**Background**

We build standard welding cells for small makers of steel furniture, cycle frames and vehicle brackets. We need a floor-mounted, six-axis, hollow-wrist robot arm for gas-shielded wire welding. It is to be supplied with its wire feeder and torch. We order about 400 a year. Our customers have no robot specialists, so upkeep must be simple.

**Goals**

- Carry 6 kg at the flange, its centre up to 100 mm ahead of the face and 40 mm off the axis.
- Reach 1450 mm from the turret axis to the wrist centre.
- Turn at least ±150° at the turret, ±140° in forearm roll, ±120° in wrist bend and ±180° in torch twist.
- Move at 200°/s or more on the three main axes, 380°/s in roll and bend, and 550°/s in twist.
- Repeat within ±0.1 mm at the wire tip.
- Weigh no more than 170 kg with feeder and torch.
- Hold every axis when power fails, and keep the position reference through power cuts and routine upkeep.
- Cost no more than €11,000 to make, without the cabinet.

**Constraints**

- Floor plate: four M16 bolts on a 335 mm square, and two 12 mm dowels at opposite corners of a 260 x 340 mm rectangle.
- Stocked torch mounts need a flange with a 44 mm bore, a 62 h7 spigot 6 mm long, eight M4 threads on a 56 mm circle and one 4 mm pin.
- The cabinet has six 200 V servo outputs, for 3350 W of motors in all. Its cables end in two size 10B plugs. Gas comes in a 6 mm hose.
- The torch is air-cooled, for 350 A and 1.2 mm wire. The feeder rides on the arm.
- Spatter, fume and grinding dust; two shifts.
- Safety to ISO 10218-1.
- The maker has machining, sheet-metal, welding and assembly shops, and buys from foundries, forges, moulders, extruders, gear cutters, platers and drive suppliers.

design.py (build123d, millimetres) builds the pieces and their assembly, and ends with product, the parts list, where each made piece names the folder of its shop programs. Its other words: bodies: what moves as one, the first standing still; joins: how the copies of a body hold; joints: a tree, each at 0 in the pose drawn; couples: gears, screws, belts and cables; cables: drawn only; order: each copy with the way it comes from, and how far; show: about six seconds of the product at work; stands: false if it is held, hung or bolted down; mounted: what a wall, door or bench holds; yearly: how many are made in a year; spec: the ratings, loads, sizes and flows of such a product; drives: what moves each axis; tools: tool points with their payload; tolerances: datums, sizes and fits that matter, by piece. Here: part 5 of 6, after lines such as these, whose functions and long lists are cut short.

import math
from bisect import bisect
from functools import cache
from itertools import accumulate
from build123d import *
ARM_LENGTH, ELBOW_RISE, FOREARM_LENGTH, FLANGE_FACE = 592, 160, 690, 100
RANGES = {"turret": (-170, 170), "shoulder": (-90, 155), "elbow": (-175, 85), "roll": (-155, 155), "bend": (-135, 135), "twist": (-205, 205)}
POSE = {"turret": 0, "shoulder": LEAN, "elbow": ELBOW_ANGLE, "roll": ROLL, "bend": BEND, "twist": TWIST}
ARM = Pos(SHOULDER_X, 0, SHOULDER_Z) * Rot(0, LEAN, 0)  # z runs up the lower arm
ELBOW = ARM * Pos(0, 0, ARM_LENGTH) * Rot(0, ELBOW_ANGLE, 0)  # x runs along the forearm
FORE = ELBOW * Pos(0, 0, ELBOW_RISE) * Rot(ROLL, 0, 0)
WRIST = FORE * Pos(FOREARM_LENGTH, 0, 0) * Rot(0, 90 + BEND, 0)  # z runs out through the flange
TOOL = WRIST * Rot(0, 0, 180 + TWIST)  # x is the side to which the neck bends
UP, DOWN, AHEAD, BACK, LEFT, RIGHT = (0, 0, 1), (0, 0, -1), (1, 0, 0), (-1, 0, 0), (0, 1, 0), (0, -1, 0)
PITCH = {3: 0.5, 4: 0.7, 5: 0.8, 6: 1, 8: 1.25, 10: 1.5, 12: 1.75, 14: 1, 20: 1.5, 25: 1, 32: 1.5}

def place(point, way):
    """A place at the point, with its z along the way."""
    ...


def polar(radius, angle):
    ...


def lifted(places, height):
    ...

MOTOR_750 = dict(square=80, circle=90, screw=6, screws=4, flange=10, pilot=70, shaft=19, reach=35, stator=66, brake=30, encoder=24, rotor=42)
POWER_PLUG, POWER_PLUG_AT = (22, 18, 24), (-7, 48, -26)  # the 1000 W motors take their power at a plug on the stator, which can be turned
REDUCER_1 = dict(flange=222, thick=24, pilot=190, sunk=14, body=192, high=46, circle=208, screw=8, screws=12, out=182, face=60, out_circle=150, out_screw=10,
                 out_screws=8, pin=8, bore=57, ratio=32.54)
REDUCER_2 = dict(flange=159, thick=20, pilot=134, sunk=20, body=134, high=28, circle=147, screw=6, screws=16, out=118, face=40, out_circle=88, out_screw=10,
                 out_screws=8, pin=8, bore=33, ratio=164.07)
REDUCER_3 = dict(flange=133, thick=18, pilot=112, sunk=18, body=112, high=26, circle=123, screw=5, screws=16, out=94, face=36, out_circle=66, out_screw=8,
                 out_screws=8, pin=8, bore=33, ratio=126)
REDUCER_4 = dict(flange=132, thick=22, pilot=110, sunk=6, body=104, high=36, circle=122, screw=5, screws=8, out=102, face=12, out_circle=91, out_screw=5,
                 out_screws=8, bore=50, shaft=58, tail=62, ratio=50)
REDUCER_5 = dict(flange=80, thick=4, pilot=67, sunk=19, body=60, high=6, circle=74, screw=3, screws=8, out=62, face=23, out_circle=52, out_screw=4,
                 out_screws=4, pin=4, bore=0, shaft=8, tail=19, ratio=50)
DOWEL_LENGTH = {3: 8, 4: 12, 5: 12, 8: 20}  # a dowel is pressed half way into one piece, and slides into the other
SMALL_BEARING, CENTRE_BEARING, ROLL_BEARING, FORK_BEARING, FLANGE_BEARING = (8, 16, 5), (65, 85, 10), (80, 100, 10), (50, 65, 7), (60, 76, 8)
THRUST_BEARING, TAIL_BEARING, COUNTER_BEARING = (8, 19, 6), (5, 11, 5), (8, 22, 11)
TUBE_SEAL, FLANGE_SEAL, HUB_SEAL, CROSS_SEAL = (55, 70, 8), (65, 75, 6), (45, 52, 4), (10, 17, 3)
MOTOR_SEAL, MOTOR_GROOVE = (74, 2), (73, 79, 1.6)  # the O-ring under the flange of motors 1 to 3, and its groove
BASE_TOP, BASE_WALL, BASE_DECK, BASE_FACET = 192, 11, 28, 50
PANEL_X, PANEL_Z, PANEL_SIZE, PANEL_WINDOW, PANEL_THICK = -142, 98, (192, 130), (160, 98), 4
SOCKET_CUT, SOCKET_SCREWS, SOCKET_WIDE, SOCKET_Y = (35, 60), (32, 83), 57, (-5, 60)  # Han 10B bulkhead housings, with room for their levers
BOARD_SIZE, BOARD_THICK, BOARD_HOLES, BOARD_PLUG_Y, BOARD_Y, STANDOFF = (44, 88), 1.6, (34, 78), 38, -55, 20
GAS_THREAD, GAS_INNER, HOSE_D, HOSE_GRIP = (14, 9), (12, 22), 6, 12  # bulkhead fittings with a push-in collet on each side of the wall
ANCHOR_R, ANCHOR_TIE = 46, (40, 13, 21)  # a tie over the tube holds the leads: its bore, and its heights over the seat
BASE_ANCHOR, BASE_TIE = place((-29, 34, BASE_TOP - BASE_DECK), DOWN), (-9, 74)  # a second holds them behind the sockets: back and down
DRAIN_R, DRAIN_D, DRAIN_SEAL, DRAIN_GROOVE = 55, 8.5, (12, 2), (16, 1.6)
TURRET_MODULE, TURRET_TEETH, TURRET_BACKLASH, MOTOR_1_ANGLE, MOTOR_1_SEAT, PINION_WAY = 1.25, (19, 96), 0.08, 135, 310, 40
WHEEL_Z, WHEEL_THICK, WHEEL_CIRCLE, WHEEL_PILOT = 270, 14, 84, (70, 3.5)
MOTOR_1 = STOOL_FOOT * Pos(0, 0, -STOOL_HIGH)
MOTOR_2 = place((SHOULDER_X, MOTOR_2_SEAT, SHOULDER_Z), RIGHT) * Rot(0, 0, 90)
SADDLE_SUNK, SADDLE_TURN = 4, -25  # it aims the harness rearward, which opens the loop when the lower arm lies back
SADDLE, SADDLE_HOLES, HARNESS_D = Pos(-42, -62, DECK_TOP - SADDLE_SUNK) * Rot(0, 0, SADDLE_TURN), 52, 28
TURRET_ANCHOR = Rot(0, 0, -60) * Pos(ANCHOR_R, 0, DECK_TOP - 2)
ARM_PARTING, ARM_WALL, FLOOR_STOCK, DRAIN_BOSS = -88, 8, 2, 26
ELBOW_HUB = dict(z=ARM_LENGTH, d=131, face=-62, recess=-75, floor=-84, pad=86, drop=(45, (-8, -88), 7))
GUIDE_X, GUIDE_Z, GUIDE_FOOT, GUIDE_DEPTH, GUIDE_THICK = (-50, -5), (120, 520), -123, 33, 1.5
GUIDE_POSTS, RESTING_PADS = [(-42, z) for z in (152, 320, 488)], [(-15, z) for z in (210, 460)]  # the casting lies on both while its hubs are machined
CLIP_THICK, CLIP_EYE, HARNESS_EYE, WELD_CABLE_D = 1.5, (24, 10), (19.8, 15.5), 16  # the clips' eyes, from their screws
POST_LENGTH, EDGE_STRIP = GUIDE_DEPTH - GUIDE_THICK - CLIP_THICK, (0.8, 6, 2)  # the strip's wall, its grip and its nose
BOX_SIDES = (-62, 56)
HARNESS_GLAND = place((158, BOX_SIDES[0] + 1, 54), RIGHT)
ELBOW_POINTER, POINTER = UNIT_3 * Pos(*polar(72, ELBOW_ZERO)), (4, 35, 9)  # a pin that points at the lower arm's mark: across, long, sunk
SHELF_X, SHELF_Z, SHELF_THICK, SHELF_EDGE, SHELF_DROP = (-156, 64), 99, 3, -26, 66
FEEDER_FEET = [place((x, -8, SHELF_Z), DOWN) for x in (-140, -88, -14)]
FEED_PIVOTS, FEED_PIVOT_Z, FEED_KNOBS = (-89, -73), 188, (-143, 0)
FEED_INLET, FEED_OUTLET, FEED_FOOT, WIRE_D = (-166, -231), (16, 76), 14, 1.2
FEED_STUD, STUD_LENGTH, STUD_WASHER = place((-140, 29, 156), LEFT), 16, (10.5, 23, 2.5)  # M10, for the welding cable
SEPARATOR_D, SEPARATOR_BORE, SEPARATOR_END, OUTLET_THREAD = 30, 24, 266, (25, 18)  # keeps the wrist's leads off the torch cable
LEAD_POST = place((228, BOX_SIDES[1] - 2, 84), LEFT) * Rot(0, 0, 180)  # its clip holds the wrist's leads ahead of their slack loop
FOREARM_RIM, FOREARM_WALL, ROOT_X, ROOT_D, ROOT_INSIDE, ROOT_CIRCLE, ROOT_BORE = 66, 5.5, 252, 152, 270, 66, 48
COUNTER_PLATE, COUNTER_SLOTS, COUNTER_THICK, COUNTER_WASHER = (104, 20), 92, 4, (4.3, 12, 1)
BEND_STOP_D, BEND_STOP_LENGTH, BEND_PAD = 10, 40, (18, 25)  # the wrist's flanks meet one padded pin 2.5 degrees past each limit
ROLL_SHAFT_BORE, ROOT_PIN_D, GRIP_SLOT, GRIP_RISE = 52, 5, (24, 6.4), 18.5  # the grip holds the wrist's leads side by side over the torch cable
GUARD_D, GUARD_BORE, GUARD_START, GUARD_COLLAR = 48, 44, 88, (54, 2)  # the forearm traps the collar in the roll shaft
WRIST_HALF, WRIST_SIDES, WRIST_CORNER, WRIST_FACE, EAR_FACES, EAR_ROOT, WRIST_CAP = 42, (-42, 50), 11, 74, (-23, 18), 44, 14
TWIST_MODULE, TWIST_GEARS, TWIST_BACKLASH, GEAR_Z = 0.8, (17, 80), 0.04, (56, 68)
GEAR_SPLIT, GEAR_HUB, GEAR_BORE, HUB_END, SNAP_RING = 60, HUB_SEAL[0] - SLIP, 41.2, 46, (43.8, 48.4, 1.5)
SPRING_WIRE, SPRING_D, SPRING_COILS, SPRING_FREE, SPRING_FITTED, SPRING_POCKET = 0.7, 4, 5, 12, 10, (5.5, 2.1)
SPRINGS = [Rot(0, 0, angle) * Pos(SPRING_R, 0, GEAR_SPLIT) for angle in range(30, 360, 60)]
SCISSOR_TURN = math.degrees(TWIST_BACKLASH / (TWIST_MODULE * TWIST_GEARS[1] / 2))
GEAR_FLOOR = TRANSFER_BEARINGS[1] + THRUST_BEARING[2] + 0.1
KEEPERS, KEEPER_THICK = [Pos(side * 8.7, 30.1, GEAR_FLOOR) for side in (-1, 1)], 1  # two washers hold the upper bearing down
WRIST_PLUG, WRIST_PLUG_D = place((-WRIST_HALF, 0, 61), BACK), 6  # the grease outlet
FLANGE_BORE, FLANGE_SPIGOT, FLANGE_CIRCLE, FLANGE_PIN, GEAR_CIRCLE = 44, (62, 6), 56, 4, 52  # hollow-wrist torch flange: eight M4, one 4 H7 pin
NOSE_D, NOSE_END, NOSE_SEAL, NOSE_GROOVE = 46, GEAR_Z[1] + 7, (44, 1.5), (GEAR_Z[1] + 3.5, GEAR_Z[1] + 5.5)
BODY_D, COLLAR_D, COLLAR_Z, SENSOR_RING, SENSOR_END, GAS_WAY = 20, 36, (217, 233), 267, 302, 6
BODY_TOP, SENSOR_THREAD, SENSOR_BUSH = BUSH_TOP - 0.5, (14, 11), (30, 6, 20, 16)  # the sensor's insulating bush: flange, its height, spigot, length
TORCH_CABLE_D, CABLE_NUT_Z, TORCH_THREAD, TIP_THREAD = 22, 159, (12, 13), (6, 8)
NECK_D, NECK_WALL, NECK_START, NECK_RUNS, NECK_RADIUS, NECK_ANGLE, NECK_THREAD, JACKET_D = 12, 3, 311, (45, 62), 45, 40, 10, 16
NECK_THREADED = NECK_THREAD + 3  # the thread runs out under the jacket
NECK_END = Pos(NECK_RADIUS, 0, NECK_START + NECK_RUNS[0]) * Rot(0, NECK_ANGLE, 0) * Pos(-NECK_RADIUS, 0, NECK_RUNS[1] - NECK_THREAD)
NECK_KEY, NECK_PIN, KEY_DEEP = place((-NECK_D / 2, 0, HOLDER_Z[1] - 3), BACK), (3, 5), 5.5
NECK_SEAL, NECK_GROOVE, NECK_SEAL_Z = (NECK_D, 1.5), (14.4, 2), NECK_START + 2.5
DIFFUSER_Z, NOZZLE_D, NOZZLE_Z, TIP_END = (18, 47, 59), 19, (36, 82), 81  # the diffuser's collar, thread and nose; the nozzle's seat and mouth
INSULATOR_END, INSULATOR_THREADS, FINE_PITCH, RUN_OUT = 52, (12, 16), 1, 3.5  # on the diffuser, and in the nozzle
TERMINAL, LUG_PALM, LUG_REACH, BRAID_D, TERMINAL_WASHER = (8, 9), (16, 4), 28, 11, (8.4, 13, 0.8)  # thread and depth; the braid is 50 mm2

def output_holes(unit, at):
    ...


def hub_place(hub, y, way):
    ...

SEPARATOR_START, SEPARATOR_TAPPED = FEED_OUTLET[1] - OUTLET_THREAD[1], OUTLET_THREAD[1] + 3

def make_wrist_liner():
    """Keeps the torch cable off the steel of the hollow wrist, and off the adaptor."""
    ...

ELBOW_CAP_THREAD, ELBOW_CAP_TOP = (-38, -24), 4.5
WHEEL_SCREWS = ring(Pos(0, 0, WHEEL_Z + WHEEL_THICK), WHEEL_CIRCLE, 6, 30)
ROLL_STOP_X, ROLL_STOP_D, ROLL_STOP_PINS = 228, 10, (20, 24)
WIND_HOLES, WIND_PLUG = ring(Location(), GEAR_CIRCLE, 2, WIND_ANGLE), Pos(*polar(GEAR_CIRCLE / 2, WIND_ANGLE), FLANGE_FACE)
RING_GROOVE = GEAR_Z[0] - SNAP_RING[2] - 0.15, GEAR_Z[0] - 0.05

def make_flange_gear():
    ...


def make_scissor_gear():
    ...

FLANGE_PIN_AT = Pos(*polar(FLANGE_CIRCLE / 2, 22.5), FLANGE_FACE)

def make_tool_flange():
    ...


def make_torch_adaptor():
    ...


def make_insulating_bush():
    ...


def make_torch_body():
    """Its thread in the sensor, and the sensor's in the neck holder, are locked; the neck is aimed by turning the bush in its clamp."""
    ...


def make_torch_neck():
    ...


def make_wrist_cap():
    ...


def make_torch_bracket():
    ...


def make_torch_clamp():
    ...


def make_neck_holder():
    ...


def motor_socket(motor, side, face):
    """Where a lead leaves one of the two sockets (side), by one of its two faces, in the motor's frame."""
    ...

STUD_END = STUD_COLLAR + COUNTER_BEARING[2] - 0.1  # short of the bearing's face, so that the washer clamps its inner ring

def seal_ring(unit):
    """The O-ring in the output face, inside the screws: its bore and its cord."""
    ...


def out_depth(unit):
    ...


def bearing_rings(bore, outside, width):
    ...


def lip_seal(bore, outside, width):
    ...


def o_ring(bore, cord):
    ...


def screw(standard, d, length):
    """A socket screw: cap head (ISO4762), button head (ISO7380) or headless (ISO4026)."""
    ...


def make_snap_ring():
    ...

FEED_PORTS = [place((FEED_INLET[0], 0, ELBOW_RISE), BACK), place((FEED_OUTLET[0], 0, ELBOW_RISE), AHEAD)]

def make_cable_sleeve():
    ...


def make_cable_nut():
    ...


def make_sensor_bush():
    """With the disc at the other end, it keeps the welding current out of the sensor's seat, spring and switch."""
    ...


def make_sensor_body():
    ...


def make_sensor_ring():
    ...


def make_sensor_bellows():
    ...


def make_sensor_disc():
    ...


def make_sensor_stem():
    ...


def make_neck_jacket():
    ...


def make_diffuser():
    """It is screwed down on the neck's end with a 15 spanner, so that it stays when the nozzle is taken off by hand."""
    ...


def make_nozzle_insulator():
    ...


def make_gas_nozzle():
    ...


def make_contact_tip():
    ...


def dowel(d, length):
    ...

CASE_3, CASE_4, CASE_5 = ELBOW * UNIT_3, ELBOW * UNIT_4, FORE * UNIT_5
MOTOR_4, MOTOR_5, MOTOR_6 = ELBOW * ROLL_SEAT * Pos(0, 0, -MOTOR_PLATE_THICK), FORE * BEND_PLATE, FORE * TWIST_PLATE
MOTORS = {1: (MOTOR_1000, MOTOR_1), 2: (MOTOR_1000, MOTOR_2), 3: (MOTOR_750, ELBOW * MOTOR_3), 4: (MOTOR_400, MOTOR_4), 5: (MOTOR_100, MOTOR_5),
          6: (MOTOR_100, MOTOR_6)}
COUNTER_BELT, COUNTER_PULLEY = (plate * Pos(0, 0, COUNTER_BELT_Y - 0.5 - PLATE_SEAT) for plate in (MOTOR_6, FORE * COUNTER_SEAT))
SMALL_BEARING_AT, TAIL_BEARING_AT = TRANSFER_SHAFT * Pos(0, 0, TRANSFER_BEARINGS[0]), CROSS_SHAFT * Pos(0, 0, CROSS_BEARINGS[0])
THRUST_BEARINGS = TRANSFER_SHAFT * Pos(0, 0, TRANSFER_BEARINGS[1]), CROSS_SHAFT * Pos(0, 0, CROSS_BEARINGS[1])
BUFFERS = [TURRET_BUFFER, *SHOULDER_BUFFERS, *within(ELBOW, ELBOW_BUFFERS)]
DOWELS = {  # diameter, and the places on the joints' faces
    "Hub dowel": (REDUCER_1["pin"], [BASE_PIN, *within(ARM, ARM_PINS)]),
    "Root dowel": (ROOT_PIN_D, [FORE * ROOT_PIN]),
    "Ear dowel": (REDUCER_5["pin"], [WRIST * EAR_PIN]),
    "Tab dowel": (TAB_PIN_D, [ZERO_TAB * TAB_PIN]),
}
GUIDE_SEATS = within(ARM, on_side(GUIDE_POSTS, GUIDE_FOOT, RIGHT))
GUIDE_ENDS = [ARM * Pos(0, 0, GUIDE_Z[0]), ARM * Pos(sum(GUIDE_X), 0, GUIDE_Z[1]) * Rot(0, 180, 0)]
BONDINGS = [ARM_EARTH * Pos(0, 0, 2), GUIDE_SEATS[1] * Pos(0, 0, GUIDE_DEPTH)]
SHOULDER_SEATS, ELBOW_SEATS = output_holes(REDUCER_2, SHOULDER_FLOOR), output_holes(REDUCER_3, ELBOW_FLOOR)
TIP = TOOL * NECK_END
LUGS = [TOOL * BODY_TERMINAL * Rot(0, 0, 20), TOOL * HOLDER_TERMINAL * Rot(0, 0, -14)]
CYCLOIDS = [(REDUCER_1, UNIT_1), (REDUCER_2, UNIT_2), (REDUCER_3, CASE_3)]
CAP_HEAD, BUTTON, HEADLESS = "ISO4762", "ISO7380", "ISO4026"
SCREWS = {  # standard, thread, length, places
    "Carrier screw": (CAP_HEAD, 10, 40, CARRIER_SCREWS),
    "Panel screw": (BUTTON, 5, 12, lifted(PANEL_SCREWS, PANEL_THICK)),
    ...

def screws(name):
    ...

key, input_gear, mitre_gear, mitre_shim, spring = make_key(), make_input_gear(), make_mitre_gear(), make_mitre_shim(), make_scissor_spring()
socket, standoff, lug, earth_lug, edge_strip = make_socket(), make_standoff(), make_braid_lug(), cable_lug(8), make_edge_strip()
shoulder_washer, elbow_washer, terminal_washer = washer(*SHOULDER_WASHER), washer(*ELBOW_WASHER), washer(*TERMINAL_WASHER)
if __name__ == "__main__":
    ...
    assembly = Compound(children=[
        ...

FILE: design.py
        TAIL_BEARING_AT * bearing_rings(*TAIL_BEARING)[0],  # Tail bearing inner-1
        TAIL_BEARING_AT * bearing_rings(*TAIL_BEARING)[1],  # Tail bearing outer-1
        WRIST * Pos(0, 0, GEAR_FLOOR - HUB_SEAL[2]) * lip_seal(GEAR_HUB, *HUB_SEAL[1:]),  # Hub seal-1
        WRIST * Pos(0, 0, GEAR_Z[1]) * bearing_rings(*FLANGE_BEARING)[0],  # Flange bearing inner-1
        WRIST * Pos(0, 0, GEAR_Z[1]) * bearing_rings(*FLANGE_BEARING)[1],  # Flange bearing outer-1
        WRIST * make_wrist_cap(),  # Wrist cap-1
        WRIST * Pos(0, 0, WRIST_FACE + WRIST_CAP - FLANGE_SEAL[2]) * lip_seal(*FLANGE_SEAL),  # Flange seal-1
        TOOL * Rot(0, 0, -SCISSOR_TURN) * make_flange_gear(),  # Flange gear-1
        TOOL * Pos(0, 0, sum(NOSE_GROOVE) / 2) * o_ring(*NOSE_SEAL),  # Nose seal-1
        TOOL * Rot(0, 0, SCISSOR_TURN) * make_scissor_gear(),  # Scissor gear-1
        *[TOOL * at * place((0, -SPRING_FITTED / 2, 0), LEFT) * spring for at in SPRINGS],  # Scissor spring
        TOOL * Pos(0, 0, RING_GROOVE[0]) * make_snap_ring(),  # Snap ring-1
        TOOL * make_tool_flange(),  # Tool flange-1
        TOOL * WIND_PLUG * Pos(0, 0, -0.5) * screw(HEADLESS, 4, 5),  # Flange plug-1
        TOOL * make_wrist_liner(),  # Wrist liner-1
        TOOL * FLANGE_PIN_AT * Pos(0, 0, -8) * dowel(FLANGE_PIN, 12),  # Flange pin-1
        TOOL * make_torch_adaptor(),  # Torch adaptor-1
        TOOL * make_torch_bracket(),  # Torch bracket-1
        TOOL * make_torch_clamp(),  # Torch clamp-1
        TOOL * make_insulating_bush(),  # Insulating bush-1
        TOOL * make_torch_body(),  # Torch body-1
        *[at * lug for at in LUGS],  # Cable lug
        *[at * terminal_washer for at in lifted(LUGS, LUG_PALM[1])],  # Terminal washer
        TOOL * make_cable_sleeve(),  # Torch cable sleeve-1
        TOOL * make_cable_nut(),  # Torch cable nut-1
        TOOL * make_sensor_bush(),  # Shock sensor bush-1
        TOOL * make_sensor_body(),  # Shock sensor body-1
        TOOL * make_sensor_ring(),  # Shock sensor ring-1
        TOOL * make_sensor_bellows(),  # Shock sensor bellows-1
        TOOL * make_sensor_disc(),  # Shock sensor disc-1
        TOOL * make_sensor_stem(),  # Shock sensor stem-1
        TOOL * make_neck_holder(),  # Neck holder-1
        TOOL * Pos(0, 0, NECK_SEAL_Z) * o_ring(*NECK_SEAL),  # Neck seal-1
        TOOL * make_torch_neck(),  # Torch neck-1
        TOOL * make_neck_jacket(),  # Neck jacket-1
        TOOL * NECK_KEY * Pos(0, 0, -NECK_WALL) * dowel(*NECK_PIN),  # Neck pin-1
        TIP * make_diffuser(),  # Diffuser-1
        TIP * make_nozzle_insulator(),  # Nozzle insulator-1
        TIP * make_contact_tip(),  # Contact tip-1
        TIP * make_gas_nozzle(),  # Gas nozzle-1
        *screws("Carrier screw"),  # Carrier screw
        *screws("Panel screw"),  # Panel screw
        *screws("Socket screw"),  # Socket screw
        *screws("Board screw"),  # Board screw
        *screws("Battery hatch screw"),  # Battery hatch screw
        *screws("Reducer 1 screw"),  # Reducer 1 screw
        *screws("Wheel screw"),  # Wheel screw
        *screws("Pinion screw"),  # Pinion screw
        *screws("Motor 1 screw"),  # Motor 1 screw
        *screws("Saddle screw"),  # Saddle screw
        *screws("Anchor screw"),  # Anchor screw
        *screws("Tab screw"),  # Tab screw
        *screws("Earth screw"),  # Earth screw
        *screws("Reducer 2 screw"),  # Reducer 2 screw
        *screws("Input 2 screw"),  # Input 2 screw
        *screws("Motor 2 screw"),  # Motor 2 screw
        *screws("Cap screw"),  # Cap screw
        *screws("Shoulder screw"),  # Shoulder screw
        *screws("Elbow screw"),  # Elbow screw
        *screws("Shoulder cover screw"),  # Shoulder cover screw
        *screws("Guide screw"),  # Guide screw
        *screws("Arm earth screw"),  # Arm earth screw
        *screws("Shelf clip screw, thread lock"),  # Shelf clip screw, thread lock
        *screws("Lead clip screw"),  # Lead clip screw
        *screws("Reducer 3 screw"),  # Reducer 3 screw
        *screws("Input 3 screw"),  # Input 3 screw
        *screws("Motor 3 screw"),  # Motor 3 screw
        *screws("Hood screw"),  # Hood screw
        *screws("Side hatch screw"),  # Side hatch screw
        *screws("Chin hatch screw"),  # Chin hatch screw
        *screws("Belly hatch screw"),  # Belly hatch screw
        *screws("Hub plate screw"),  # Hub plate screw
        *screws("Shelf screw, thread lock"),  # Shelf screw, thread lock
        *screws("Feeder screw, thread lock"),  # Feeder screw, thread lock
        *screws("Reducer 4 screw"),  # Reducer 4 screw
        *screws("Roll shaft screw"),  # Roll shaft screw
        *screws("Sleeve screw, thread lock"),  # Sleeve screw, thread lock
        *screws("Motor 4 screw"),  # Motor 4 screw
        *screws("Roll plate screw"),  # Roll plate screw
        *screws("Port cover screw"),  # Port cover screw
        *screws("Roll pulley screw"),  # Roll pulley screw
        *screws("Roll driver screw"),  # Roll driver screw
        *screws("Root screw"),  # Root screw
        *screws("Grip screw"),  # Grip screw
        *screws("Junction screw"),  # Junction screw
        *screws("Reducer 5 screw"),  # Reducer 5 screw
        *screws("Motor 5 screw"),  # Motor 5 screw
        *screws("Motor 6 screw"),  # Motor 6 screw
        *screws("Bend plate screw"),  # Bend plate screw
        *screws("Twist plate screw"),  # Twist plate screw
        *screws("Counter plate screw"),  # Counter plate screw
        *screws("Counter stud screw"),  # Counter stud screw
        *screws("Bend driver screw"),  # Bend driver screw
        *screws("Twist driver screw"),  # Twist driver screw
        *screws("Bend pulley screw"),  # Bend pulley screw
        *screws("Twist pulley screw"),  # Twist pulley screw
        *screws("Right cover screw"),  # Right cover screw
        *screws("Left cover screw"),  # Left cover screw
        *screws("Ear screw"),  # Ear screw
        *screws("Trunnion screw"),  # Trunnion screw
        *screws("Keeper screw"),  # Keeper screw
        *screws("Wrist cap screw"),  # Wrist cap screw
        *screws("Flange gear screw"),  # Flange gear screw
        *screws("Adaptor screw"),  # Adaptor screw
        *screws("Bracket screw"),  # Bracket screw
        *screws("Clamp screw"),  # Clamp screw
        *screws("Terminal screw"),  # Terminal screw
        *screws("Neck screw"),  # Neck screw
    ])


# ================================================================ the product
DARK, LIGHT, SLATE = "#45474a paint", "#c2c6c5 paint", "#7c8494 paint"
COUNTS = {"Standoff": 4, "Harness clip": len(GUIDE_SEATS), "Edge strip": len(GUIDE_ENDS), "Bonding washer": len(BONDINGS),
          "Feed roll": 2, "Feed knob": 2, "Cable lug": 2, "Terminal washer": 2, "Bearing keeper": len(KEEPERS),
          "Shoulder washer": len(SHOULDER_SEATS), "Elbow washer": len(ELBOW_SEATS), "Scissor spring": len(SPRINGS),
          **{name: len(row[3]) for name, row in SCREWS.items()}}


def copies(*names):
    """Every copy of the pieces named; a name that ends in its number stands for itself."""
    return [copy for name in names for copy in ([name] if name.rpartition("-")[2].isdigit() else [f"{name}-{k + 1}" for k in range(COUNTS.get(name, 1))])]


def numbered(numbers, *names):
    return [f"{name}-{k}" for k in numbers for name in names]


def point(frame, *xyz):
    return [round(v, 3) for v in (frame * Pos(*xyz)).position]


def heading(frame, way=UP):
    return [round(v, 6) for v in (frame * Pos(way)).position - frame.position]


def thread(at, d, length, male=False, pitch=None):
    """A thread that runs from a place along its -z."""
    return {"male": male, "d": d, "pitch": pitch or PITCH[d], "from": point(at, 0, 0, 0), "to": point(at, 0, 0, -length)}


def made(name, material, finish, **more):
    return {name: {"folder": name.lower().replace(" ", "_"), "material": material, "finish": finish, **more}}


def bought(name, article, finish, material, grams, threads=(), **more):
    return {name: {"bought": article, "finish": finish, "material": material, "grams": grams, **({"threads": list(threads)} if threads else {}), **more}}


def motor_pieces(axis, article, grams):
    motor = MOTORS[axis][0]
    end = [thread(Pos(0, 0, motor["reach"]), 6, 14)] if motor["shaft"] == MOTOR_750["shaft"] else []
    return {**bought(f"Motor {axis} stator", article, "black paint", "steel", round(0.52 * grams)),
            **bought(f"Motor {axis} brake", article, "black paint", "steel", round(0.2 * grams)),
            **bought(f"Motor {axis} encoder", article, "black plastic", "PA6-GF30", round(0.04 * grams)),
            **bought(f"Motor {axis} rotor", article, "steel", "steel", round(0.24 * grams), end)}


def output_threads(unit, depth):
    return [thread(at, unit["out_screw"], depth) for at in output_holes(unit, Pos(0, 0, unit["face"]))]


def cycloid_pieces(axis, article, case, carrier):
    unit = CYCLOIDS[axis - 1][0]
    return {**bought(f"Reducer {axis} case", article, "blackened steel", "steel", case),
            **bought(f"Reducer {axis} carrier", article, "steel", "steel", carrier, output_threads(unit, out_depth(unit))),
            f"Case seal {axis}": {"bought": f"ORING {unit['pilot'] - 3}x2"}, f"Face seal {axis}": {"bought": "ORING {}x{}".format(*seal_ring(unit))}}


def wave_pieces(axis, unit, article, case, output, generator):
    return {**bought(f"Reducer {axis} case", article, "steel", "steel", case),
            **bought(f"Reducer {axis} flexspline", article, "steel", "steel", output, output_threads(unit, 10)),
            **bought(f"Reducer {axis} wave generator", article, "steel", "steel", generator)}


def bearing_pieces(name, article, grams):
    return {**bought(f"{name} inner", article, "steel", "bearing steel 100Cr6", round(0.4 * grams)),
            **bought(f"{name} outer", article, "steel", "bearing steel 100Cr6", round(0.6 * grams))}


def servo(watts, torque, brake, fastest=6000):
    return (f"AC servo motor {watts} W 200 V, {torque} N m, 3000 rpm ({fastest} at most), with shaft seal, brake 24 V {brake} N m "
            "and 17-bit absolute encoder")


CYCLOID_1 = "hollow cycloidal reducer, size 50C, 32.54:1, 490 N m, with main bearings and centre gear"
CYCLOID_2, CYCLOID_3 = (f"cycloidal reducer, size {size}, {unit['ratio']}:1, {torque} N m, with main bearings and input gear"
                        for unit, size, torque in ((REDUCER_2, "42N", 412), (REDUCER_3, "25N", 245)))
FEEDER = "four-roll robot wire feeder with gear motor 24 V 60 W"
FEEDER_THREADS = [thread(FEED_STUD * Pos(0, 0, STUD_LENGTH), 10, STUD_LENGTH, True), *[thread(at, 12, 12) for at in FEED_PORTS],
                  *[thread(Pos(x, -4, FEED_PIVOT_Z + 17), 8, 8, True) for x in FEED_KNOBS]]
SENSOR, TORCH_CABLE = "torch shock sensor with cut-out switch 24 V, both mounts insulated", "coaxial torch cable 350 A, air-cooled, with end fitting"
DIFFUSER_THREAD, NOZZLE_THREAD = ({male: thread(Pos(0, 0, end), d, end - seat - RUN_OUT, male, FINE_PITCH) for male in (False, True)}
                                  for d, seat, end in zip(INSULATOR_THREADS, (DIFFUSER_Z[0], NOZZLE_Z[0]), (DIFFUSER_Z[1], INSULATOR_END)))
BODY_THREAD = {male: thread(Pos(0, 0, COLLAR_Z[1] + SENSOR_THREAD[1] + 2 * (not male)), SENSOR_THREAD[0], SENSOR_THREAD[1] - 1.5 * male, male, FINE_PITCH)
               for male in (False, True)}
ALUMINIUM, STEEL, BRASS, CAST, IRON = "aluminium 6061-T6", "case-hardening steel 16MnCr5", "brass C360", "aluminium A356", "ductile iron"
# The foundry delivers the A356 links heat-treated to T6.

PIECES = {
    # Castings and covers
    **made("Base", IRON, DARK),
    **made("Turret", IRON, DARK),
    **made("Motor cap", CAST, SLATE),
    **made("Lower arm", CAST, LIGHT),
    **made("Elbow housing", CAST, LIGHT),
    **made("Forearm", CAST, LIGHT),
    **made("Right cover", CAST, LIGHT),
    **made("Left cover", CAST, LIGHT),
    **made("Wrist housing", ALUMINIUM, LIGHT),
    **made("Wrist cap", ALUMINIUM, DARK),
    **made("Shoulder cover", "ABS", "#b4bbbf paint"),
    **made("Elbow cover", "ABS", LIGHT),
    **made("Motor hood", "PC-ABS V0", LIGHT),
    **made("Junction cap", "PC-ABS V0", "black plastic"),
    # Sheet metal and the board
    **made("Connector panel", "mild steel S235", DARK),
    **made("Battery hatch", "steel DC01", DARK),
    **made("Cable guide", "steel DC01", "#38393c paint"),
    **made("Feeder shelf", "structural steel S355", LIGHT),
    **made("Zero tab", "structural steel S355", "zinc steel"),
    **made("Side hatch", "steel DC01", "#6d7076 paint"),
    **made("Chin hatch", "steel DC01", "#6d7076 paint"),
    **made("Belly hatch", "steel DC01", "#2c2c2e paint"),
    **made("Hub plate", "steel DC01", LIGHT),
    **made("Port cover", "steel DC01", LIGHT),
    **made("Wrist motor plate", ALUMINIUM, "aluminium"),
    **made("Roll motor plate", ALUMINIUM, "aluminium"),
    **made("Counter plate", "structural steel S355", "zinc steel"),
    **made("Battery board", "FR4", "green"),
    # Turned and milled pieces
    **made("Cable tube", "steel C45", "blackened steel"),
    **made("Guard tube", "acetal (POM)", "black plastic"),
    **made("Separator", "acetal (POM)", "black plastic", threads=[thread(place((0, 0, SEPARATOR_START), DOWN), OUTLET_THREAD[0], SEPARATOR_TAPPED)]),
    **made("Wrist liner", "acetal (POM)", "black plastic"),
    **made("Stop pin", "alloy steel 42CrMo4", "blackened steel"),
    **made("Guide post", ALUMINIUM, "aluminium"),
    **made("Motor stool", ALUMINIUM, "aluminium"),
    **made("Bearing spacer", "steel C45", "steel"),
    **made("Mitre shim", "steel C45", "steel"),
    **made("Turret pinion", STEEL, "steel"),
    **made("Centre wheel", STEEL, "steel"),
    **made("Roll sleeve", ALUMINIUM, LIGHT),
    **made("Roll shaft", "aluminium 7075-T6", "aluminium"),
    **made("Wrist motor pulley", ALUMINIUM, "aluminium"),
    **made("Twist motor pulley", ALUMINIUM, "aluminium"),
    **made("Counter pulley", ALUMINIUM, "aluminium"),
    **made("Roll motor pulley", ALUMINIUM, "aluminium"),
    **made("Roll pulley", ALUMINIUM, "aluminium"),
    **made("Bend pulley", ALUMINIUM, "aluminium"),
    **made("Twist pulley", ALUMINIUM, "aluminium"),
    **made("Trunnion", "steel C45", "steel"),
    **made("Cross shaft", "alloy steel 42CrMo4", "steel"),
    **made("Transfer shaft", STEEL, "steel"),
    **made("Flange gear", STEEL, "steel"),
    **made("Scissor gear", STEEL, "steel"),
    **made("Scissor spring", "spring steel", "steel"),
    **made("Tool flange", "alloy steel 42CrMo4", "blackened steel"),
    **made("Torch adaptor", ALUMINIUM, "polished aluminium"),
    **made("Torch bracket", ALUMINIUM, "aluminium"),
    **made("Torch clamp", ALUMINIUM, "aluminium"),
    **made("Insulating bush", "phenolic laminate", "black plastic"),
    **made("Torch body", BRASS, "brass", threads=[BODY_THREAD[True]]),
    **made("Neck holder", BRASS, "brass"),
    **made("Elbow cap", ALUMINIUM, LIGHT, threads=[thread(Pos(0, 0, ELBOW_CAP_THREAD[1]), 10, ELBOW_CAP_THREAD[1] - ELBOW_CAP_THREAD[0], True)]),
    **made("Torch neck", "copper", "copper", threads=[thread(NECK_END * Pos(0, 0, NECK_THREAD), NECK_D, NECK_THREADED, True, FINE_PITCH)]),
    # Motors and reducers
    **motor_pieces(1, servo(1000, 3.18, 3.8, 7000), 3500),
    **motor_pieces(2, servo(1000, 3.18, 3.8, 7000), 3500),
    **motor_pieces(3, servo(750, 2.39, 2.5), 3000),
    **motor_pieces(4, servo(400, 1.27, 1.3), 1700),
    **motor_pieces(5, servo(100, 0.32, 0.32), 700),
    **motor_pieces(6, servo(100, 0.32, 0.32), 700),
    **cycloid_pieces(1, CYCLOID_1, 2550, 11550),
    **cycloid_pieces(2, CYCLOID_2, 1600, 4570),
    **cycloid_pieces(3, CYCLOID_3, 1050, 2620),
    **bought("Reducer 1 centre gear", CYCLOID_1, "steel", "steel", 500, [thread(at, 5, 8) for at in lifted(WHEEL_SCREWS, -WHEEL_THICK)]),
    **bought("Reducer 2 input gear", CYCLOID_2, "steel", "steel", 130),
    **bought("Reducer 3 input gear", CYCLOID_3, "steel", "steel", 130),
    **wave_pieces(4, REDUCER_4, "hollow strain wave reducer, size 32, 50:1, with crossed roller bearing", 1100, 1300, 600),
    **wave_pieces(5, REDUCER_5, "strain wave reducer, size 17, 50:1, with crossed roller bearing", 180, 300, 120),
    # Bearings, seals, belts and fittings
    **bearing_pieces("Centre bearing", "ball bearing 6813, 65 x 85 x 10", 130),
    **bearing_pieces("Roll bearing", "ball bearing 6816-2RS, 80 x 100 x 10", 150),
    **bearing_pieces("Fork bearing", "ball bearing 6810-2RS, 50 x 65 x 7", 52),
    **bearing_pieces("Counter bearing", "double-row angular contact ball bearing 30/8-2RS C3, 8 x 22 x 11", 20),
    **bearing_pieces("Flange bearing", "crossed roller bearing 60 x 76 x 8", 90),
    **{f"{name} bearing {ring}": {"bought": f"BEARING {size}"} for name, size in (("Small", 688), ("Thrust", 698), ("Tail", 685))
       for ring in ("inner", "outer")},
    **bought("Hub seal", "radial lip seal 45 x 52 x 4", "black rubber", "rubber NBR", 4),
    **bought("Cross seal", "radial lip seal 10 x 17 x 3", "black rubber", "rubber NBR", 1),
    **bought("Tube seal", "radial lip seal 55 x 70 x 8", "black rubber", "rubber NBR", 20),
    **bought("Flange seal", "radial lip seal 65 x 75 x 6", "black rubber", "rubber NBR", 10),
    **bought("Roll belt", "toothed belt HTD 310-5M-9", "black rubber", "rubber CR", 11),
    **bought("Bend belt", "toothed belt HTD 800-5M-9", "black rubber", "rubber CR", 29),
    **bought("Counter belt", "toothed belt HTD 320-5M-9", "black rubber", "rubber CR", 11),
    **bought("Twist belt", "toothed belt HTD 800-5M-9", "black rubber", "rubber CR", 29),
    **bought("Counter stud", "cantilever shaft 8 g6 x 11 with hexagon, M8, its end tapped M4", "steel", "steel", 9,
             [thread(Location(), COUNTER_BEARING[0], COUNTER_THICK - 0.2, True), thread(Pos(0, 0, STUD_END), 4, 10)]),
    **bought("Mitre gear", "case-hardened mitre gear, lapped as a pair, module 1.25, 20 teeth, D-bore 7", "steel", "steel", 15),
    **bought("Snap ring", "flat wire snap ring SW 45 for shafts", "steel", "spring steel", 4, flexible=True),
    **bought("Key", "parallel key DIN 6885 B 6 x 6 x 20", "steel", "steel C45", 6),
    "Motor seal": {"bought": "ORING {}x{}".format(*MOTOR_SEAL)},
    "Drain seal": {"bought": "ORING {}x{}".format(*DRAIN_SEAL)},
    "Nose seal": {"bought": "ORING {}x{}".format(*NOSE_SEAL)},
    **bought("Power socket", "heavy-duty bulkhead socket, size 10B, 500 V, 6 x 40 A, 24 x 10 A and earth, keyed", "#8d9094 paint", "aluminium", 190),
    **bought("Signal socket", "heavy-duty bulkhead socket, size 10B, 250 V, 42 x 10 A, keyed", "#8d9094 paint", "aluminium", 190),
    **bought("Stop pad", "polyurethane tube spring 36 x 20 x 20, 90 Shore A", "black rubber", "rubber", 17),
    **bought("Turret stop pad", "polyurethane tube spring 26 x 20 x 20, 90 Shore A", "black rubber", "rubber", 5),
    **bought("Bend stop pad", "polyurethane tube spring 18 x 10 x 25, 90 Shore A", "black rubber", "rubber", 5),
    **bought("Grease plug", "hexagon socket screw plug M10, with thread sealant", "zinc steel", "steel", 4, [thread(Location(), 10, 8, True)]),
    **bought("Wrist plug", "hexagon socket screw plug M6, with thread sealant", "brass", "brass", 1, [thread(Location(), WRIST_PLUG_D, 5, True)]),
    **bought("Flange plug", "hexagon socket screw plug M4, with thread sealant", "zinc steel", "steel", 0.3, [thread(Location(), 4, 5, True)]),
    **bought("Harness gland", "conduit gland M32 x 1.5", "black plastic", "PA6", 25, [thread(Location(), 32, 8, True)]),
    **bought("Motor gland", "cable gland M32 x 1.5 with a slit insert for many leads", "black plastic", "PA6", 24, [thread(Location(), 32, 8, True)]),
    **bought("Hose elbow", "bulkhead elbow M14 x 1, push-in for hose 6 on both sides", "brass", "brass", 36, [thread(Location(), *GAS_THREAD, True)]),
    **bought("Hose union", "bulkhead union M14 x 1, push-in for hose 6 on both sides", "brass", "brass", 33, [thread(Location(), *GAS_THREAD, True)]),
    **bought("Harness saddle", "pipe saddle 28", "zinc steel", "steel", 24),
    **bought("Cable anchor", "cable tie 8 wide on a cranked stand-off clamp, M5", "black plastic", "PA6", 4),
    **bought("Base anchor", "cable tie 8 wide on a long stand-off clamp, M5", "black plastic", "PA6", 6),
    **bought("Lead grip", "flat cable clamp 24 x 6, M4", "black plastic", "PA6", 2),
    **bought("Cable clip", "rubber-lined steel P-clip DIN 3016 for 16, 12 wide", "black paint", "steel", 8),
    **bought("Harness clip", "rubber-lined steel P-clip DIN 3016 for 28, 12 wide", "black paint", "steel", 13),
    **bought("Edge strip", "self-gripping edge protector clip strip for sheet 1.5, 105 long", "black plastic", "PVC", 3),
    **bought("Cable lug", "copper tube lug 50 mm2 with narrow palm, M8", "tin", "copper", 24),
    **bought("Terminal washer", "ribbed conical lock washer 8.4 x 13 x 0.8", "zinc steel", "spring steel", 0.5),
    **bought("Welding lug", "copper tube lug 50 mm2, M10", "tin", "copper", 45),
    **bought("Stud washer", "conical spring washer DIN 6796, 10.5 x 23 x 2.5", "zinc steel", "spring steel", 6),
    **bought("Terminal boot", "insulating terminal boot for an M10 stud and 50 mm2", "black rubber", "rubber EPDM", 10),
    **bought("Guard bush", "push-on end bush with a rounded mouth, for tube 48", "black plastic", "PA6", 7),
    **bought("Earth lug", "copper cable lug, M8", "tin", "copper", 3),
    **bought("Arm earth lug", "copper cable lug, M5", "tin", "copper", 2),
    **bought("Bonding washer", "serrated lock washer DIN 6798 A 5.3", "zinc steel", "spring steel", 0.3),
    **bought("Earth lock washer", "serrated lock washer DIN 6798 A 8.4", "zinc steel", "spring steel", 0.8),
    # Wire feeder and torch
    **bought("Feeder foot", FEEDER, "#a9abad plastic", "PA6-GF30", 130, [thread(at, 6, 12) for at in lifted(FEEDER_FEET, -SHELF_THICK)]),
    **bought("Feeder frame", FEEDER, "#a9abad paint", "aluminium", 970, FEEDER_THREADS),
    **bought("Feed roll", FEEDER, "zinc steel", "steel", 80),
    **bought("Rear pressure arm", FEEDER, "aluminium", "aluminium", 110),
    **bought("Front pressure arm", FEEDER, "aluminium", "aluminium", 120),
    **bought("Feed knob", FEEDER, "#77777a plastic", "PA6", 20, [thread(Pos(0, 0, 12), 8, 12)]),
    **bought("Feed motor", FEEDER, "black paint", "steel", 2100),
    **bought("Feed inlet", FEEDER, "black plastic", "PA6", 25, [thread(Location(), 12, 12, True)]),
    **bought("Feed outlet", FEEDER, "brass", "brass", 200,
             [thread(Location(), 12, 12, True), thread(Pos(0, 0, FEED_OUTLET[1] - FEED_OUTLET[0]), *OUTLET_THREAD, True)]),
    **bought("Torch cable sleeve", TORCH_CABLE, "black plastic", "PA6", 8),
    **bought("Torch cable nut", TORCH_CABLE, "brass", "brass", 95, [thread(Pos(0, 0, BODY_TOP + 10), 12, 10, True)]),
    **bought("Shock sensor bush", SENSOR, "white plastic", "glass-epoxy laminate", 10, [BODY_THREAD[False]]),
    **bought("Shock sensor body", SENSOR, "white paint", "aluminium", 150),
    **bought("Shock sensor disc", SENSOR, "white plastic", "glass-epoxy laminate", 3),
    **bought("Shock sensor ring", SENSOR, "steel", "steel", 70),
    **bought("Shock sensor bellows", SENSOR, "black plastic", "steel", 50),
    **bought("Shock sensor stem", SENSOR, "steel", "steel", 40, [thread(Pos(0, 0, SENSOR_END + 8), 10, 8, True)]),
    **bought("Neck jacket", "silicone insulating sleeve 12 x 16", "black rubber", "silicone", 12),
    "Neck seal": {"bought": "ORING {}x{}".format(*NECK_SEAL), "material": "rubber FKM"},
    **bought("Diffuser", "gas diffuser 350 A, M12 x 1 to M6, 15 across flats", "brass", "brass", 46,
             [thread(place((0, 0, 0), DOWN), NECK_D, NECK_THREAD, pitch=FINE_PITCH), DIFFUSER_THREAD[True], thread(Pos(0, 0, DIFFUSER_Z[2]), *TIP_THREAD)]),
    **bought("Nozzle insulator", "nozzle insulator 350 A, glass-silicone, for 400 C", "#6b6d66 plastic", "glass-silicone laminate", 8,
             [DIFFUSER_THREAD[False], NOZZLE_THREAD[True]]),
    **bought("Gas nozzle", "gas nozzle 350 A, 19 x 46, nickel-plated", "#6f746e nickel", "copper", 40, [NOZZLE_THREAD[False]]),
    **bought("Contact tip", "contact tip M6 x 28 for 1.2 wire", "copper", "copper", 9, [thread(Pos(0, 0, DIFFUSER_Z[2]), 6, 6, True)]),
    # Fasteners
    "Standoff": {"bought": f"STANDOFF M3x{STANDOFF}"},
    **bought("Bearing keeper", "heavy washer DIN 7349, 3.2 x 9 x 1", "steel", "steel", 0.4),
    **bought("Counter washer", "wide washer DIN 9021, 4.3 x 12 x 1", "zinc steel", "steel", 0.8),
    "Stud nut": {"bought": "ISO4032 M10"},
    "Shoulder washer": {"bought": "ISO7089 M10"},
    "Elbow washer": {"bought": "ISO7089 M8"},
    "Flange pin": {"bought": f"ISO2338 {FLANGE_PIN}x12"},
    "Neck pin": {"bought": "ISO2338 {}x{}".format(*NECK_PIN)},
    "Elbow pointer": {"bought": "ISO2338 {}x{}".format(*POINTER)},
    "Bend stop pin": {"bought": f"ISO2338 {BEND_STOP_D}x{BEND_STOP_LENGTH}"},
    **bought("Hub dowel", "hardened diamond locating pin 8 x 20, shank p6, head f6", "steel", "steel", 6),
    **{name: {"bought": f"ISO2338 {d}x{DOWEL_LENGTH[d]}"} for name, (d, _) in DOWELS.items() if name != "Hub dowel"},

    **{name: {"bought": f"ISO2338 {ROLL_STOP_D}x{length}"} for name, length in zip(("Shaft stop pin", "Sleeve stop pin"), ROLL_STOP_PINS)},
    **{name: {"bought": f"{standard} M{d}x{length}"} for name, (standard, d, length, _) in SCREWS.items()},
}
PIECES["Lower arm"]["threads"] = [thread(hub_place(ELBOW_HUB, ELBOW_HUB["floor"] - FLOOR_STOCK, RIGHT), 10, 11)]


def motor_case(axis):
    return [f"Motor {axis} {part}" for part in ("stator", "brake", "encoder")]


STOP_PADS = ["Turret stop pad-1", *numbered(range(1, len(BUFFERS)), "Stop pad")]
EARTH = "Earth lug", "Earth lock washer", "Earth screw"
FEEDER_PARTS = ["Feeder foot", "Feeder frame", "Feed roll", "Rear pressure arm", "Front pressure arm", "Feed knob", "Feed motor", "Feed inlet", "Feed outlet"]
SENSOR_PARTS = [f"Shock sensor {part}" for part in ("bush", "body", "ring", "bellows", "disc", "stem")]
BODIES = {
    "base": copies("Base"),
    "turret": copies("Turret", "Reducer 1 case", "Case seal 1", "Reducer 1 screw", "Centre bearing outer", "Tube seal", *motor_case(1), "Motor 1 screw",
                     *numbered((1, 2, 3), "Grease plug"), "Harness saddle", "Saddle screw", "Zero tab", "Tab dowel", "Tab screw", "Cable anchor",
                     *numbered([2], *EARTH, "Anchor screw"), *numbered((2, 3), "Stop pin"), *STOP_PADS[1:3], "Reducer 2 case", "Case seal 2",
                     "Reducer 2 screw", *motor_case(2), "Motor 2 screw", "Motor cap", "Cap screw", "Motor stool", *numbered((1, 2, 4), "Motor seal")),
    "lower arm": copies("Lower arm", "Reducer 2 carrier", "Face seal 2", "Shoulder washer", "Shoulder screw", "Grease plug-4", *numbered((2, 3), "Hub dowel"),
                        "Shoulder cover", "Shoulder cover screw", "Elbow cover", "Elbow cap", "Hub plate", "Hub plate screw", "Harness clip",
                        *numbered((1, 2, 3), "Guide post"), "Cable guide", "Edge strip", *numbered((1, 2), "Cable clip"), "Guide screw", "Arm earth lug",
                        "Bonding washer", "Arm earth screw", "Reducer 3 carrier", "Face seal 3", "Elbow washer", "Elbow screw"),
    "upper arm": copies("Elbow housing", "Reducer 3 case", "Case seal 3", "Reducer 3 screw", *motor_case(3), "Motor 3 screw", "Motor hood", "Hood screw",
                        "Motor seal-3", "Grease plug-5", *numbered((4, 5), "Stop pin"), *STOP_PADS[3:], "Elbow pointer", "Port cover", "Port cover screw",
                        "Welding lug", "Stud washer", "Stud nut", "Terminal boot", *numbered((3, 4), "Cable clip"), "Shelf clip screw, thread lock",
                        "Guide post-4", "Lead clip screw", "Separator", "Harness gland", "Motor gland", "Hose elbow", "Side hatch", "Side hatch screw",
                        "Chin hatch", "Chin hatch screw", "Belly hatch", "Belly hatch screw", "Feeder shelf", "Shelf screw, thread lock", *FEEDER_PARTS,
                        "Feeder screw, thread lock", "Roll sleeve", "Sleeve stop pin", "Sleeve screw, thread lock", "Reducer 4 case", "Reducer 4 screw",
                        "Roll bearing outer", "Roll motor plate", "Roll plate screw", *motor_case(4), "Motor 4 screw", "Roll belt"),
    "forearm": copies("Forearm", "Reducer 4 flexspline", "Roll shaft", "Shaft stop pin", "Roll shaft screw", "Guard tube", "Guard bush", "Roll bearing inner",
                      "Root dowel", "Root screw", "Lead grip", "Grip screw", "Bend stop pin", "Bend stop pad", "Right cover", "Right cover screw",
                      "Left cover", "Left cover screw", "Junction cap", "Junction screw", *numbered((1, 2), "Wrist motor plate"), "Bend plate screw",
                      "Twist plate screw", *motor_case(5), "Motor 5 screw", *motor_case(6), "Motor 6 screw", "Bend belt", "Counter belt", "Twist belt",
                      "Counter plate", "Counter plate screw", "Counter stud", "Counter bearing inner", "Counter washer", "Counter stud screw",
                      "Reducer 5 case", "Reducer 5 screw", "Fork bearing outer"),
    "wrist": copies("Wrist housing", "Reducer 5 flexspline", "Ear dowel", "Ear screw", "Trunnion", "Trunnion screw", "Fork bearing inner",
                    "Small bearing outer", *numbered((1, 2), "Thrust bearing outer"), "Tail bearing outer", "Bearing keeper", "Keeper screw", "Hub seal",
                    "Grease plug-6", "Wrist plug", "Flange bearing outer", "Wrist cap", "Wrist cap screw", "Flange seal", "Cross seal"),
    "flange": copies("Tool flange", "Flange gear", "Flange gear screw", "Scissor gear", "Scissor spring", "Snap ring", "Flange bearing inner", "Wrist liner",
                     "Nose seal", "Flange pin", "Flange plug", "Torch adaptor", "Adaptor screw", "Torch bracket", "Bracket screw", "Torch clamp", "Clamp screw",
                     "Insulating bush", "Torch body", "Torch cable sleeve", "Torch cable nut", *SENSOR_PARTS, "Neck holder", "Neck seal", "Neck screw",
                     "Cable lug", "Terminal washer", "Terminal screw", "Torch neck", "Neck pin", "Neck jacket", "Diffuser", "Nozzle insulator", "Contact tip",
                     "Gas nozzle"),
    "centre gear": copies("Reducer 1 centre gear", "Centre wheel", "Wheel screw", "Centre bearing inner"),
    "rotor 1": copies("Motor 1 rotor", "Key-1", "Turret pinion", "Pinion screw"),
    "rotor 2": copies("Motor 2 rotor", "Key-2", "Reducer 2 input gear", "Input 2 screw"),
    "rotor 3": copies("Motor 3 rotor", "Key-3", "Reducer 3 input gear", "Input 3 screw"),
    "generator 4": copies("Reducer 4 wave generator", "Roll pulley", "Roll pulley screw"),
    "rotor 4": copies("Motor 4 rotor", "Roll motor pulley", "Roll driver screw"),
    "generator 5": copies("Reducer 5 wave generator", "Bend pulley", "Bend pulley screw"),
    "rotor 5": copies("Motor 5 rotor", "Wrist motor pulley-1", "Bend driver screw"),
    "transfer shaft": copies("Transfer shaft", "Mitre gear-1", "Mitre shim-1", "Bearing spacer", "Small bearing inner", "Thrust bearing inner-1"),
    "cross shaft": copies("Cross shaft", "Mitre gear-2", "Mitre shim-2", "Twist pulley", "Twist pulley screw", "Thrust bearing inner-2", "Tail bearing inner"),
    "counter pulley": copies("Counter pulley", "Counter bearing outer"),
    "rotor 6": copies("Motor 6 rotor", "Twist motor pulley", "Twist driver screw"),
}

PRESSED = [("Centre bearing inner", "Centre wheel"), ("Tube seal", "Turret"), ("Roll bearing outer", "Roll sleeve"),
           ("Roll bearing inner", "Roll shaft"), ("Guard tube", "Roll shaft"), ("Fork bearing inner", "Trunnion"), ("Flange seal", "Wrist cap"),
           ("Flange pin", "Tool flange"), ("Shaft stop pin", "Roll shaft"), ("Sleeve stop pin", "Roll sleeve"),
           ("Mitre gear-1", "Transfer shaft"), ("Mitre gear-2", "Cross shaft"), ("Insulating bush", "Torch body"), ("Hub seal", "Wrist housing"),
           ("Small bearing inner", "Transfer shaft"), ("Thrust bearing inner-1", "Transfer shaft"), ("Thrust bearing inner-2", "Cross shaft"),
           ("Tail bearing inner", "Cross shaft"), ("Thrust bearing outer-2", "Trunnion"), ("Hub dowel-1", "Base"), ("Hub dowel-2", "Lower arm"),
           ("Hub dowel-3", "Lower arm"), ("Root dowel", "Roll shaft"), ("Ear dowel", "Wrist housing"), ("Tab dowel", "Turret"),
           ("Elbow pointer", "Elbow housing"), ("Bend stop pin", "Forearm"), ("Neck pin", "Torch neck"), ("Cross seal", "Trunnion"),
           ("Counter bearing outer", "Counter pulley"), ("Guard bush", "Guard tube"), ("Terminal boot", "Stud washer"),
           *[(f"Stop pin-{k}", casting) for k, casting in enumerate(["Base", *["Turret"] * 2, *["Elbow housing"] * 2], 1)],
           *[(standoff, "Connector panel") for standoff in copies("Standoff")]]
# Three outer rings slide into place, so that no press force goes through their balls, and are set there with retaining compound.
GLUED = [("Centre bearing outer", "Turret"), ("Fork bearing outer", "Forearm"), ("Small bearing outer", "Wrist housing"), ("Bend stop pad", "Bend stop pin"),
         *[(pad, f"Stop pin-{k}") for k, pad in enumerate(STOP_PADS, 1)]]


def hinge(name, on, moves, at, way=UP):
    limits = {"range": [limit - POSE[name] for limit in RANGES[name]]} if name in RANGES else {}
    return {"name": name, "type": "hinge", "on": on, "moves": moves, "at": point(at, 0, 0, 0), "axis": heading(at, way), **limits}


def spindle(name, on, at, way=UP):
    return hinge(name, on, name, at, way)


JOINTS = [
    hinge("turret", "base", "turret", Pos(0, 0, BASE_TOP)),
    hinge("shoulder", "turret", "lower arm", ARM, LEFT),
    hinge("elbow", "lower arm", "upper arm", ELBOW, LEFT),
    hinge("roll", "upper arm", "forearm", CASE_4),
    hinge("bend", "forearm", "wrist", WRIST, LEFT),
    hinge("twist", "wrist", "flange", TOOL * Pos(0, 0, GEAR_Z[1])),
    spindle("centre gear", "turret", Pos(0, 0, WHEEL_Z)),
    spindle("rotor 1", "turret", MOTOR_1, DOWN),
    spindle("rotor 2", "turret", MOTOR_2, DOWN),
    spindle("rotor 3", "upper arm", MOTORS[3][1], DOWN),
    spindle("generator 4", "upper arm", CASE_4),
    spindle("rotor 4", "upper arm", MOTOR_4),
    spindle("generator 5", "forearm", CASE_5),
    spindle("rotor 5", "forearm", MOTOR_5, DOWN),
    spindle("transfer shaft", "wrist", THRUST_BEARINGS[0]),
    spindle("cross shaft", "wrist", THRUST_BEARINGS[1]),
    spindle("counter pulley", "forearm", COUNTER_PULLEY),
    spindle("rotor 6", "forearm", MOTOR_6),
]


def couple(follows, drive, follower, driver, **how):
    return {"follows": follows, "drive": drive, "between": copies(follower, driver), **how}


COUPLES = [
    couple("centre gear", "turret", "Reducer 1 centre gear", "Reducer 1 carrier", ratio=-REDUCER_1["ratio"], unit=True),
    couple("rotor 1", "centre gear", "Turret pinion", "Centre wheel", ratio=-TURRET_TEETH[1] / TURRET_TEETH[0]),
    couple("rotor 2", "shoulder", "Reducer 2 input gear", "Reducer 2 carrier", ratio=REDUCER_2["ratio"], unit=True),
    couple("rotor 3", "elbow", "Reducer 3 input gear", "Reducer 3 carrier", ratio=-REDUCER_3["ratio"], unit=True),
    couple("generator 4", "roll", "Reducer 4 wave generator", "Reducer 4 flexspline", ratio=-REDUCER_4["ratio"], unit=True),
    couple("rotor 4", "generator 4", "Roll motor pulley", "Roll pulley", belt="Roll belt-1"),
    couple("generator 5", "bend", "Reducer 5 wave generator", "Reducer 5 flexspline", ratio=-REDUCER_5["ratio"], unit=True),
    couple("rotor 5", "generator 5", "Wrist motor pulley-1", "Bend pulley", belt="Bend belt-1"),
    couple("transfer shaft", "twist", "Transfer shaft", "Flange gear", ratio=-TWIST_GEARS[1] / TWIST_GEARS[0]),
    couple("cross shaft", "transfer shaft", "Mitre gear-2", "Mitre gear-1", ratio=-1),
    couple("counter pulley", "cross shaft", "Counter pulley", "Twist pulley", belt="Twist belt-1"),
    couple("rotor 6", "counter pulley", "Twist motor pulley", "Counter pulley", belt="Counter belt-1"),
]

# At the joint: rated and peak torque in N m, degrees a second.
# The reducers set the torques of shoulder, elbow and bend, and the mitre gears those of the twist.
RATINGS = {"turret": (400, 1000, 240), "shoulder": (412, 1029, 240), "elbow": (240, 610, 230), "roll": (28, 84, 430), "bend": (16, 34, 430),
           "twist": (8, 12, 630)}
DRIVES = [{"joint": joint, "by": copies(f"Motor {axis} stator", f"Motor {axis} rotor"), "rated": rated, "peak": peak, "speed": speed, "brake": True,
           **({"with": "bend"} if joint == "twist" else {})} for axis, (joint, (rated, peak, speed)) in enumerate(RATINGS.items(), 1)]


def cable(d, finish, *runs):
    """A cable through runs of (body, frame, points); at each point it heads along the arc through that point's neighbours."""
    stations = [(body, Vector(point(frame, *xyz))) for body, frame, points in runs for xyz in points]
    steps = [b - a for (_, a), (_, b) in zip(stations, stations[1:])]
    ways = [(come / come.length**2 + go / go.length**2).normalized() for come, go in zip(steps[:1] + steps, steps + steps[-1:])]
    return {"d": d, "finish": finish, "through": [[body, [round(v, 2) for v in at], [round(v, 3) for v in way]] for (body, at), way in zip(stations, ways)]}


def plug(body, axis, side, face, *way):
    """The last run of a lead, by the points of the way in a motor's frame, into one of its sockets."""
    motor, at = MOTORS[axis]
    socket = motor_socket(motor, side, face)
    return body, at, [*way, tuple(socket + Vector(0, 2 * face, 0)), tuple(socket)]


def beside(line, side, radius, angle):
    """Points that keep a radius and an angle from a line of points; the angle counts from side."""
    line, side, points = [Vector(p) for p in line], Vector(side), []
    for before, here, after in zip(line[:1] + line, line, line[1:] + line[-1:]):
        way = ((here - before) / max((here - before).length, 1) ** 2 + (after - here) / max((after - here).length, 1) ** 2).normalized()
        side = (side - way * side.dot(way)).normalized()
        points.append(tuple(here + side.rotate(Axis((0, 0, 0), way), angle) * radius))
    return points


def in_bundle(d, angle):
    """The runs of one of the lines through axis 1. They lie round the thickest, from the tie in the base through a slack loop and the tube
    to the tie on the turret, and share the turret's swing over that whole length, 740 mm."""
    points = beside(SLACK_LOOP, UP, (d != TRUNK_D) * (TRUNK_D + d + 0.6) / 2, angle)
    return ("base", WORLD, points[:-2]), ("turret", WORLD, points[-2:])


def from_socket(socket, y, z, *way):
    """The first run of a lead, from the back of a socket in the base."""
    return "base", WORLD, [*[(SOCKET_BACK + run, SOCKET_Y[socket] + y, PANEL_Z + z) for run in (0, 3)], *way]


def wrist_lead(d, seat, angles, way, *runs):
    """One of the five leads through the roll axis, of a kind that bears a twist of 360 degrees a metre. From the clip on the elbow housing it lies at
    its seat (radius, angle) in a sleeved slack loop, and then between separator and guard tube, where it goes from one angle to the other."""
    (start, end), radius = angles, (SEPARATOR_D + GUARD_BORE) / 4
    about = lambda x, angle, rise=0: (x, polar(radius, angle)[1], polar(radius, angle)[0] + rise)
    return cable(d, BLACK, ("upper arm", ELBOW, [FORK, way[0], *beside(ROLL_LOOP, AHEAD, *seat), way[1],
                                                 *[about(GUARD_START + run, start, ELBOW_RISE) for run in (-6, 8)]]),
                 ("forearm", FORE, [about((GUARD_START + ROOT_X) / 2, (start + end) / 2), about(ROOT_X, end)]), *runs)


def gripped(y, *way):
    """The run of a motor's lead through the grip in the forearm's root."""
    return "forearm", FORE, [*[(ROOT_INSIDE + run, y, GRIP_RISE) for run in (0, 10)], *way]


def on_motor(axis, body, face, *way):
    """The last run of a power lead, into a face of the plug on a 1000 W motor."""
    end = Vector(POWER_PLUG_AT) + Vector(*(size * f / 2 for size, f in zip(POWER_PLUG, face)))
    return body, MOTORS[axis][1], [*way, tuple(end + Vector(face) * 3), tuple(end)]


WORLD, BLACK, GREEN, SOCKET_BACK, TRUNK_D = Location(), "black rubber", "green plastic", PANEL_X - PANEL_THICK + 20, 12
SLACK_LOOP = [*[tuple((BASE_ANCHOR * Pos(BASE_TIE[0] + run, 0, BASE_TIE[1])).position) for run in (-4, 4)],
              (69, 15, 81), (90, -56, 43), (44, -93, 21), (-19, -77, 27), (-37, -42, 52), (-32, -15, 82), (0, 0, 160), (0, 0, 166),
              *[(0, 0, TURRET_ANCHOR.position.Z + z) for z in ANCHOR_TIE[1:]]]
# The harness is a soft sleeve over loose leads, which run through it unbroken; they are drawn to its ends and to two forks
*INTO_SLEEVE, OUT_OF_SADDLE = (tuple((SADDLE * Pos(0, y, SADDLE_SUNK + HARNESS_D / 2)).position) for y in (17, 13, -9))
SLEEVE_END, IN_BOX, FORK = ((HARNESS_GLAND.position.X, y, HARNESS_GLAND.position.Z) for y in (BOX_SIDES[0] - 19, -40, BOX_SIDES[1] + 22))
GUIDE_WAY, THROUGH_CLIP = (GUIDE_POSTS[0][0] + HARNESS_EYE[0], GUIDE_FOOT - HARNESS_EYE[1]), [(CLIP_EYE[0], y, CLIP_EYE[1]) for y in (-6, 6)]
# From the saddle to the guide the harness is 730 long, so that it bends on 3.5 diameters or more over the shoulder's whole range.
SHOULDER_LOOP = [("turret", WORLD, [INTO_SLEEVE[1], OUT_OF_SADDLE, (-50, -117, 319), (-20, -168, 300), (25, -203, 289), (74, -246, 287), (121, -283, 288),
                                    (175, -305, 305), (215, -309, 353)]),
                 ("lower arm", ARM, [(64, -287, -23), (46, -250, 13), (12, -201, 37), (-14, -162, 68), (*GUIDE_WAY, GUIDE_Z[0])])]
# From its clip to the grip in the forearm, 650 mm of the wrist's leads share the roll's swing, and the loop pays out what their winding takes.
ROLL_LOOP = [*[tuple((LEAD_POST * Pos(x, y, z + POST_LENGTH)).position) for x, y, z in THROUGH_CLIP],
             (197, 105, 143), (175, 131, 186), (137, 156, 217), (86, 165, 234), (36, 144, 234), (11, 99, 219), (28, 52, 200)]
# The torch cable is 780 long, 7 more than the straight wrist needs. It is free between its two ends, and what it has to spare bows up in the open fork.
TORCH_WAY, WRIST_WAY = [(SEPARATOR_END, 0, 0), (380, 0, -2), (455, 0, 11), (530, 0, 38), (601, 0, 43), (665, 0, 6)], [(4, 0, 39), (0, 0, 66)]
INTO_COLLET = [(0, 0, -GAS_INNER[1] - 2), (0, 0, HOSE_GRIP - GAS_INNER[1])]
BESIDE = TORCH_CABLE_D / 2 + 1.6  # the shock sensor's lead is taped to the torch cable

# Supply and signals. The cabinet with the fuses, the six drives, the 24 V supply and the two-channel stop chain is left out,
# and so are the welder with its gas valve, and the drum of wire.
#   200 V three-phase from drives 1 to 6, power socket: motors 1 and 2 6.5 A (20 at peak) on cores of 1.5 mm2, motor 3 4.8 A (15) on 0.75 mm2,
#     motor 4 2.8 A (8.5) on 0.5 mm2, motors 5 and 6 0.9 A (2.8) on 0.3 mm2;
#     earth to the earth screws of base, turret and lower arm, and in each power lead to its motor's frame.
#   24 V 2.5 A from the stop chain's brake outputs, power socket: one brake in each motor, on a pair in the motor's power lead;
#     a stop cuts the drives and drops the brakes.
#   5 V 1 A and serial data from the drives, signal socket: six absolute encoders; 3.6 V from the battery board keeps their counts.
#   24 V 3 A from the welder, signal socket: the feeder's motor, by the harness.
#   24 V 10 mA of the stop chain, signal socket: the shock sensor's switch, by the harness and a lead of its own beside the torch cable.
#   Welding current, 350 A from the welder: the welding cable, the feeder's frame on its insulating foot, the torch cable, the torch body in its bush,
#     the braid that bridges the insulated shock sensor, neck, diffuser and tip; it returns through the work.
CABLES = [
    # Motor 1: power and brake, encoder
    cable(11, BLACK, from_socket(0, 8, 12, (-108, 0, 110), (-54, 32, 102)), *in_bundle(11, 0),
          ("turret", WORLD, [(14, -19, 379), (39, 11, 417), (16, 62, 423), (-12, 79, 384)]), on_motor(1, "turret", (0, 0, -1))),
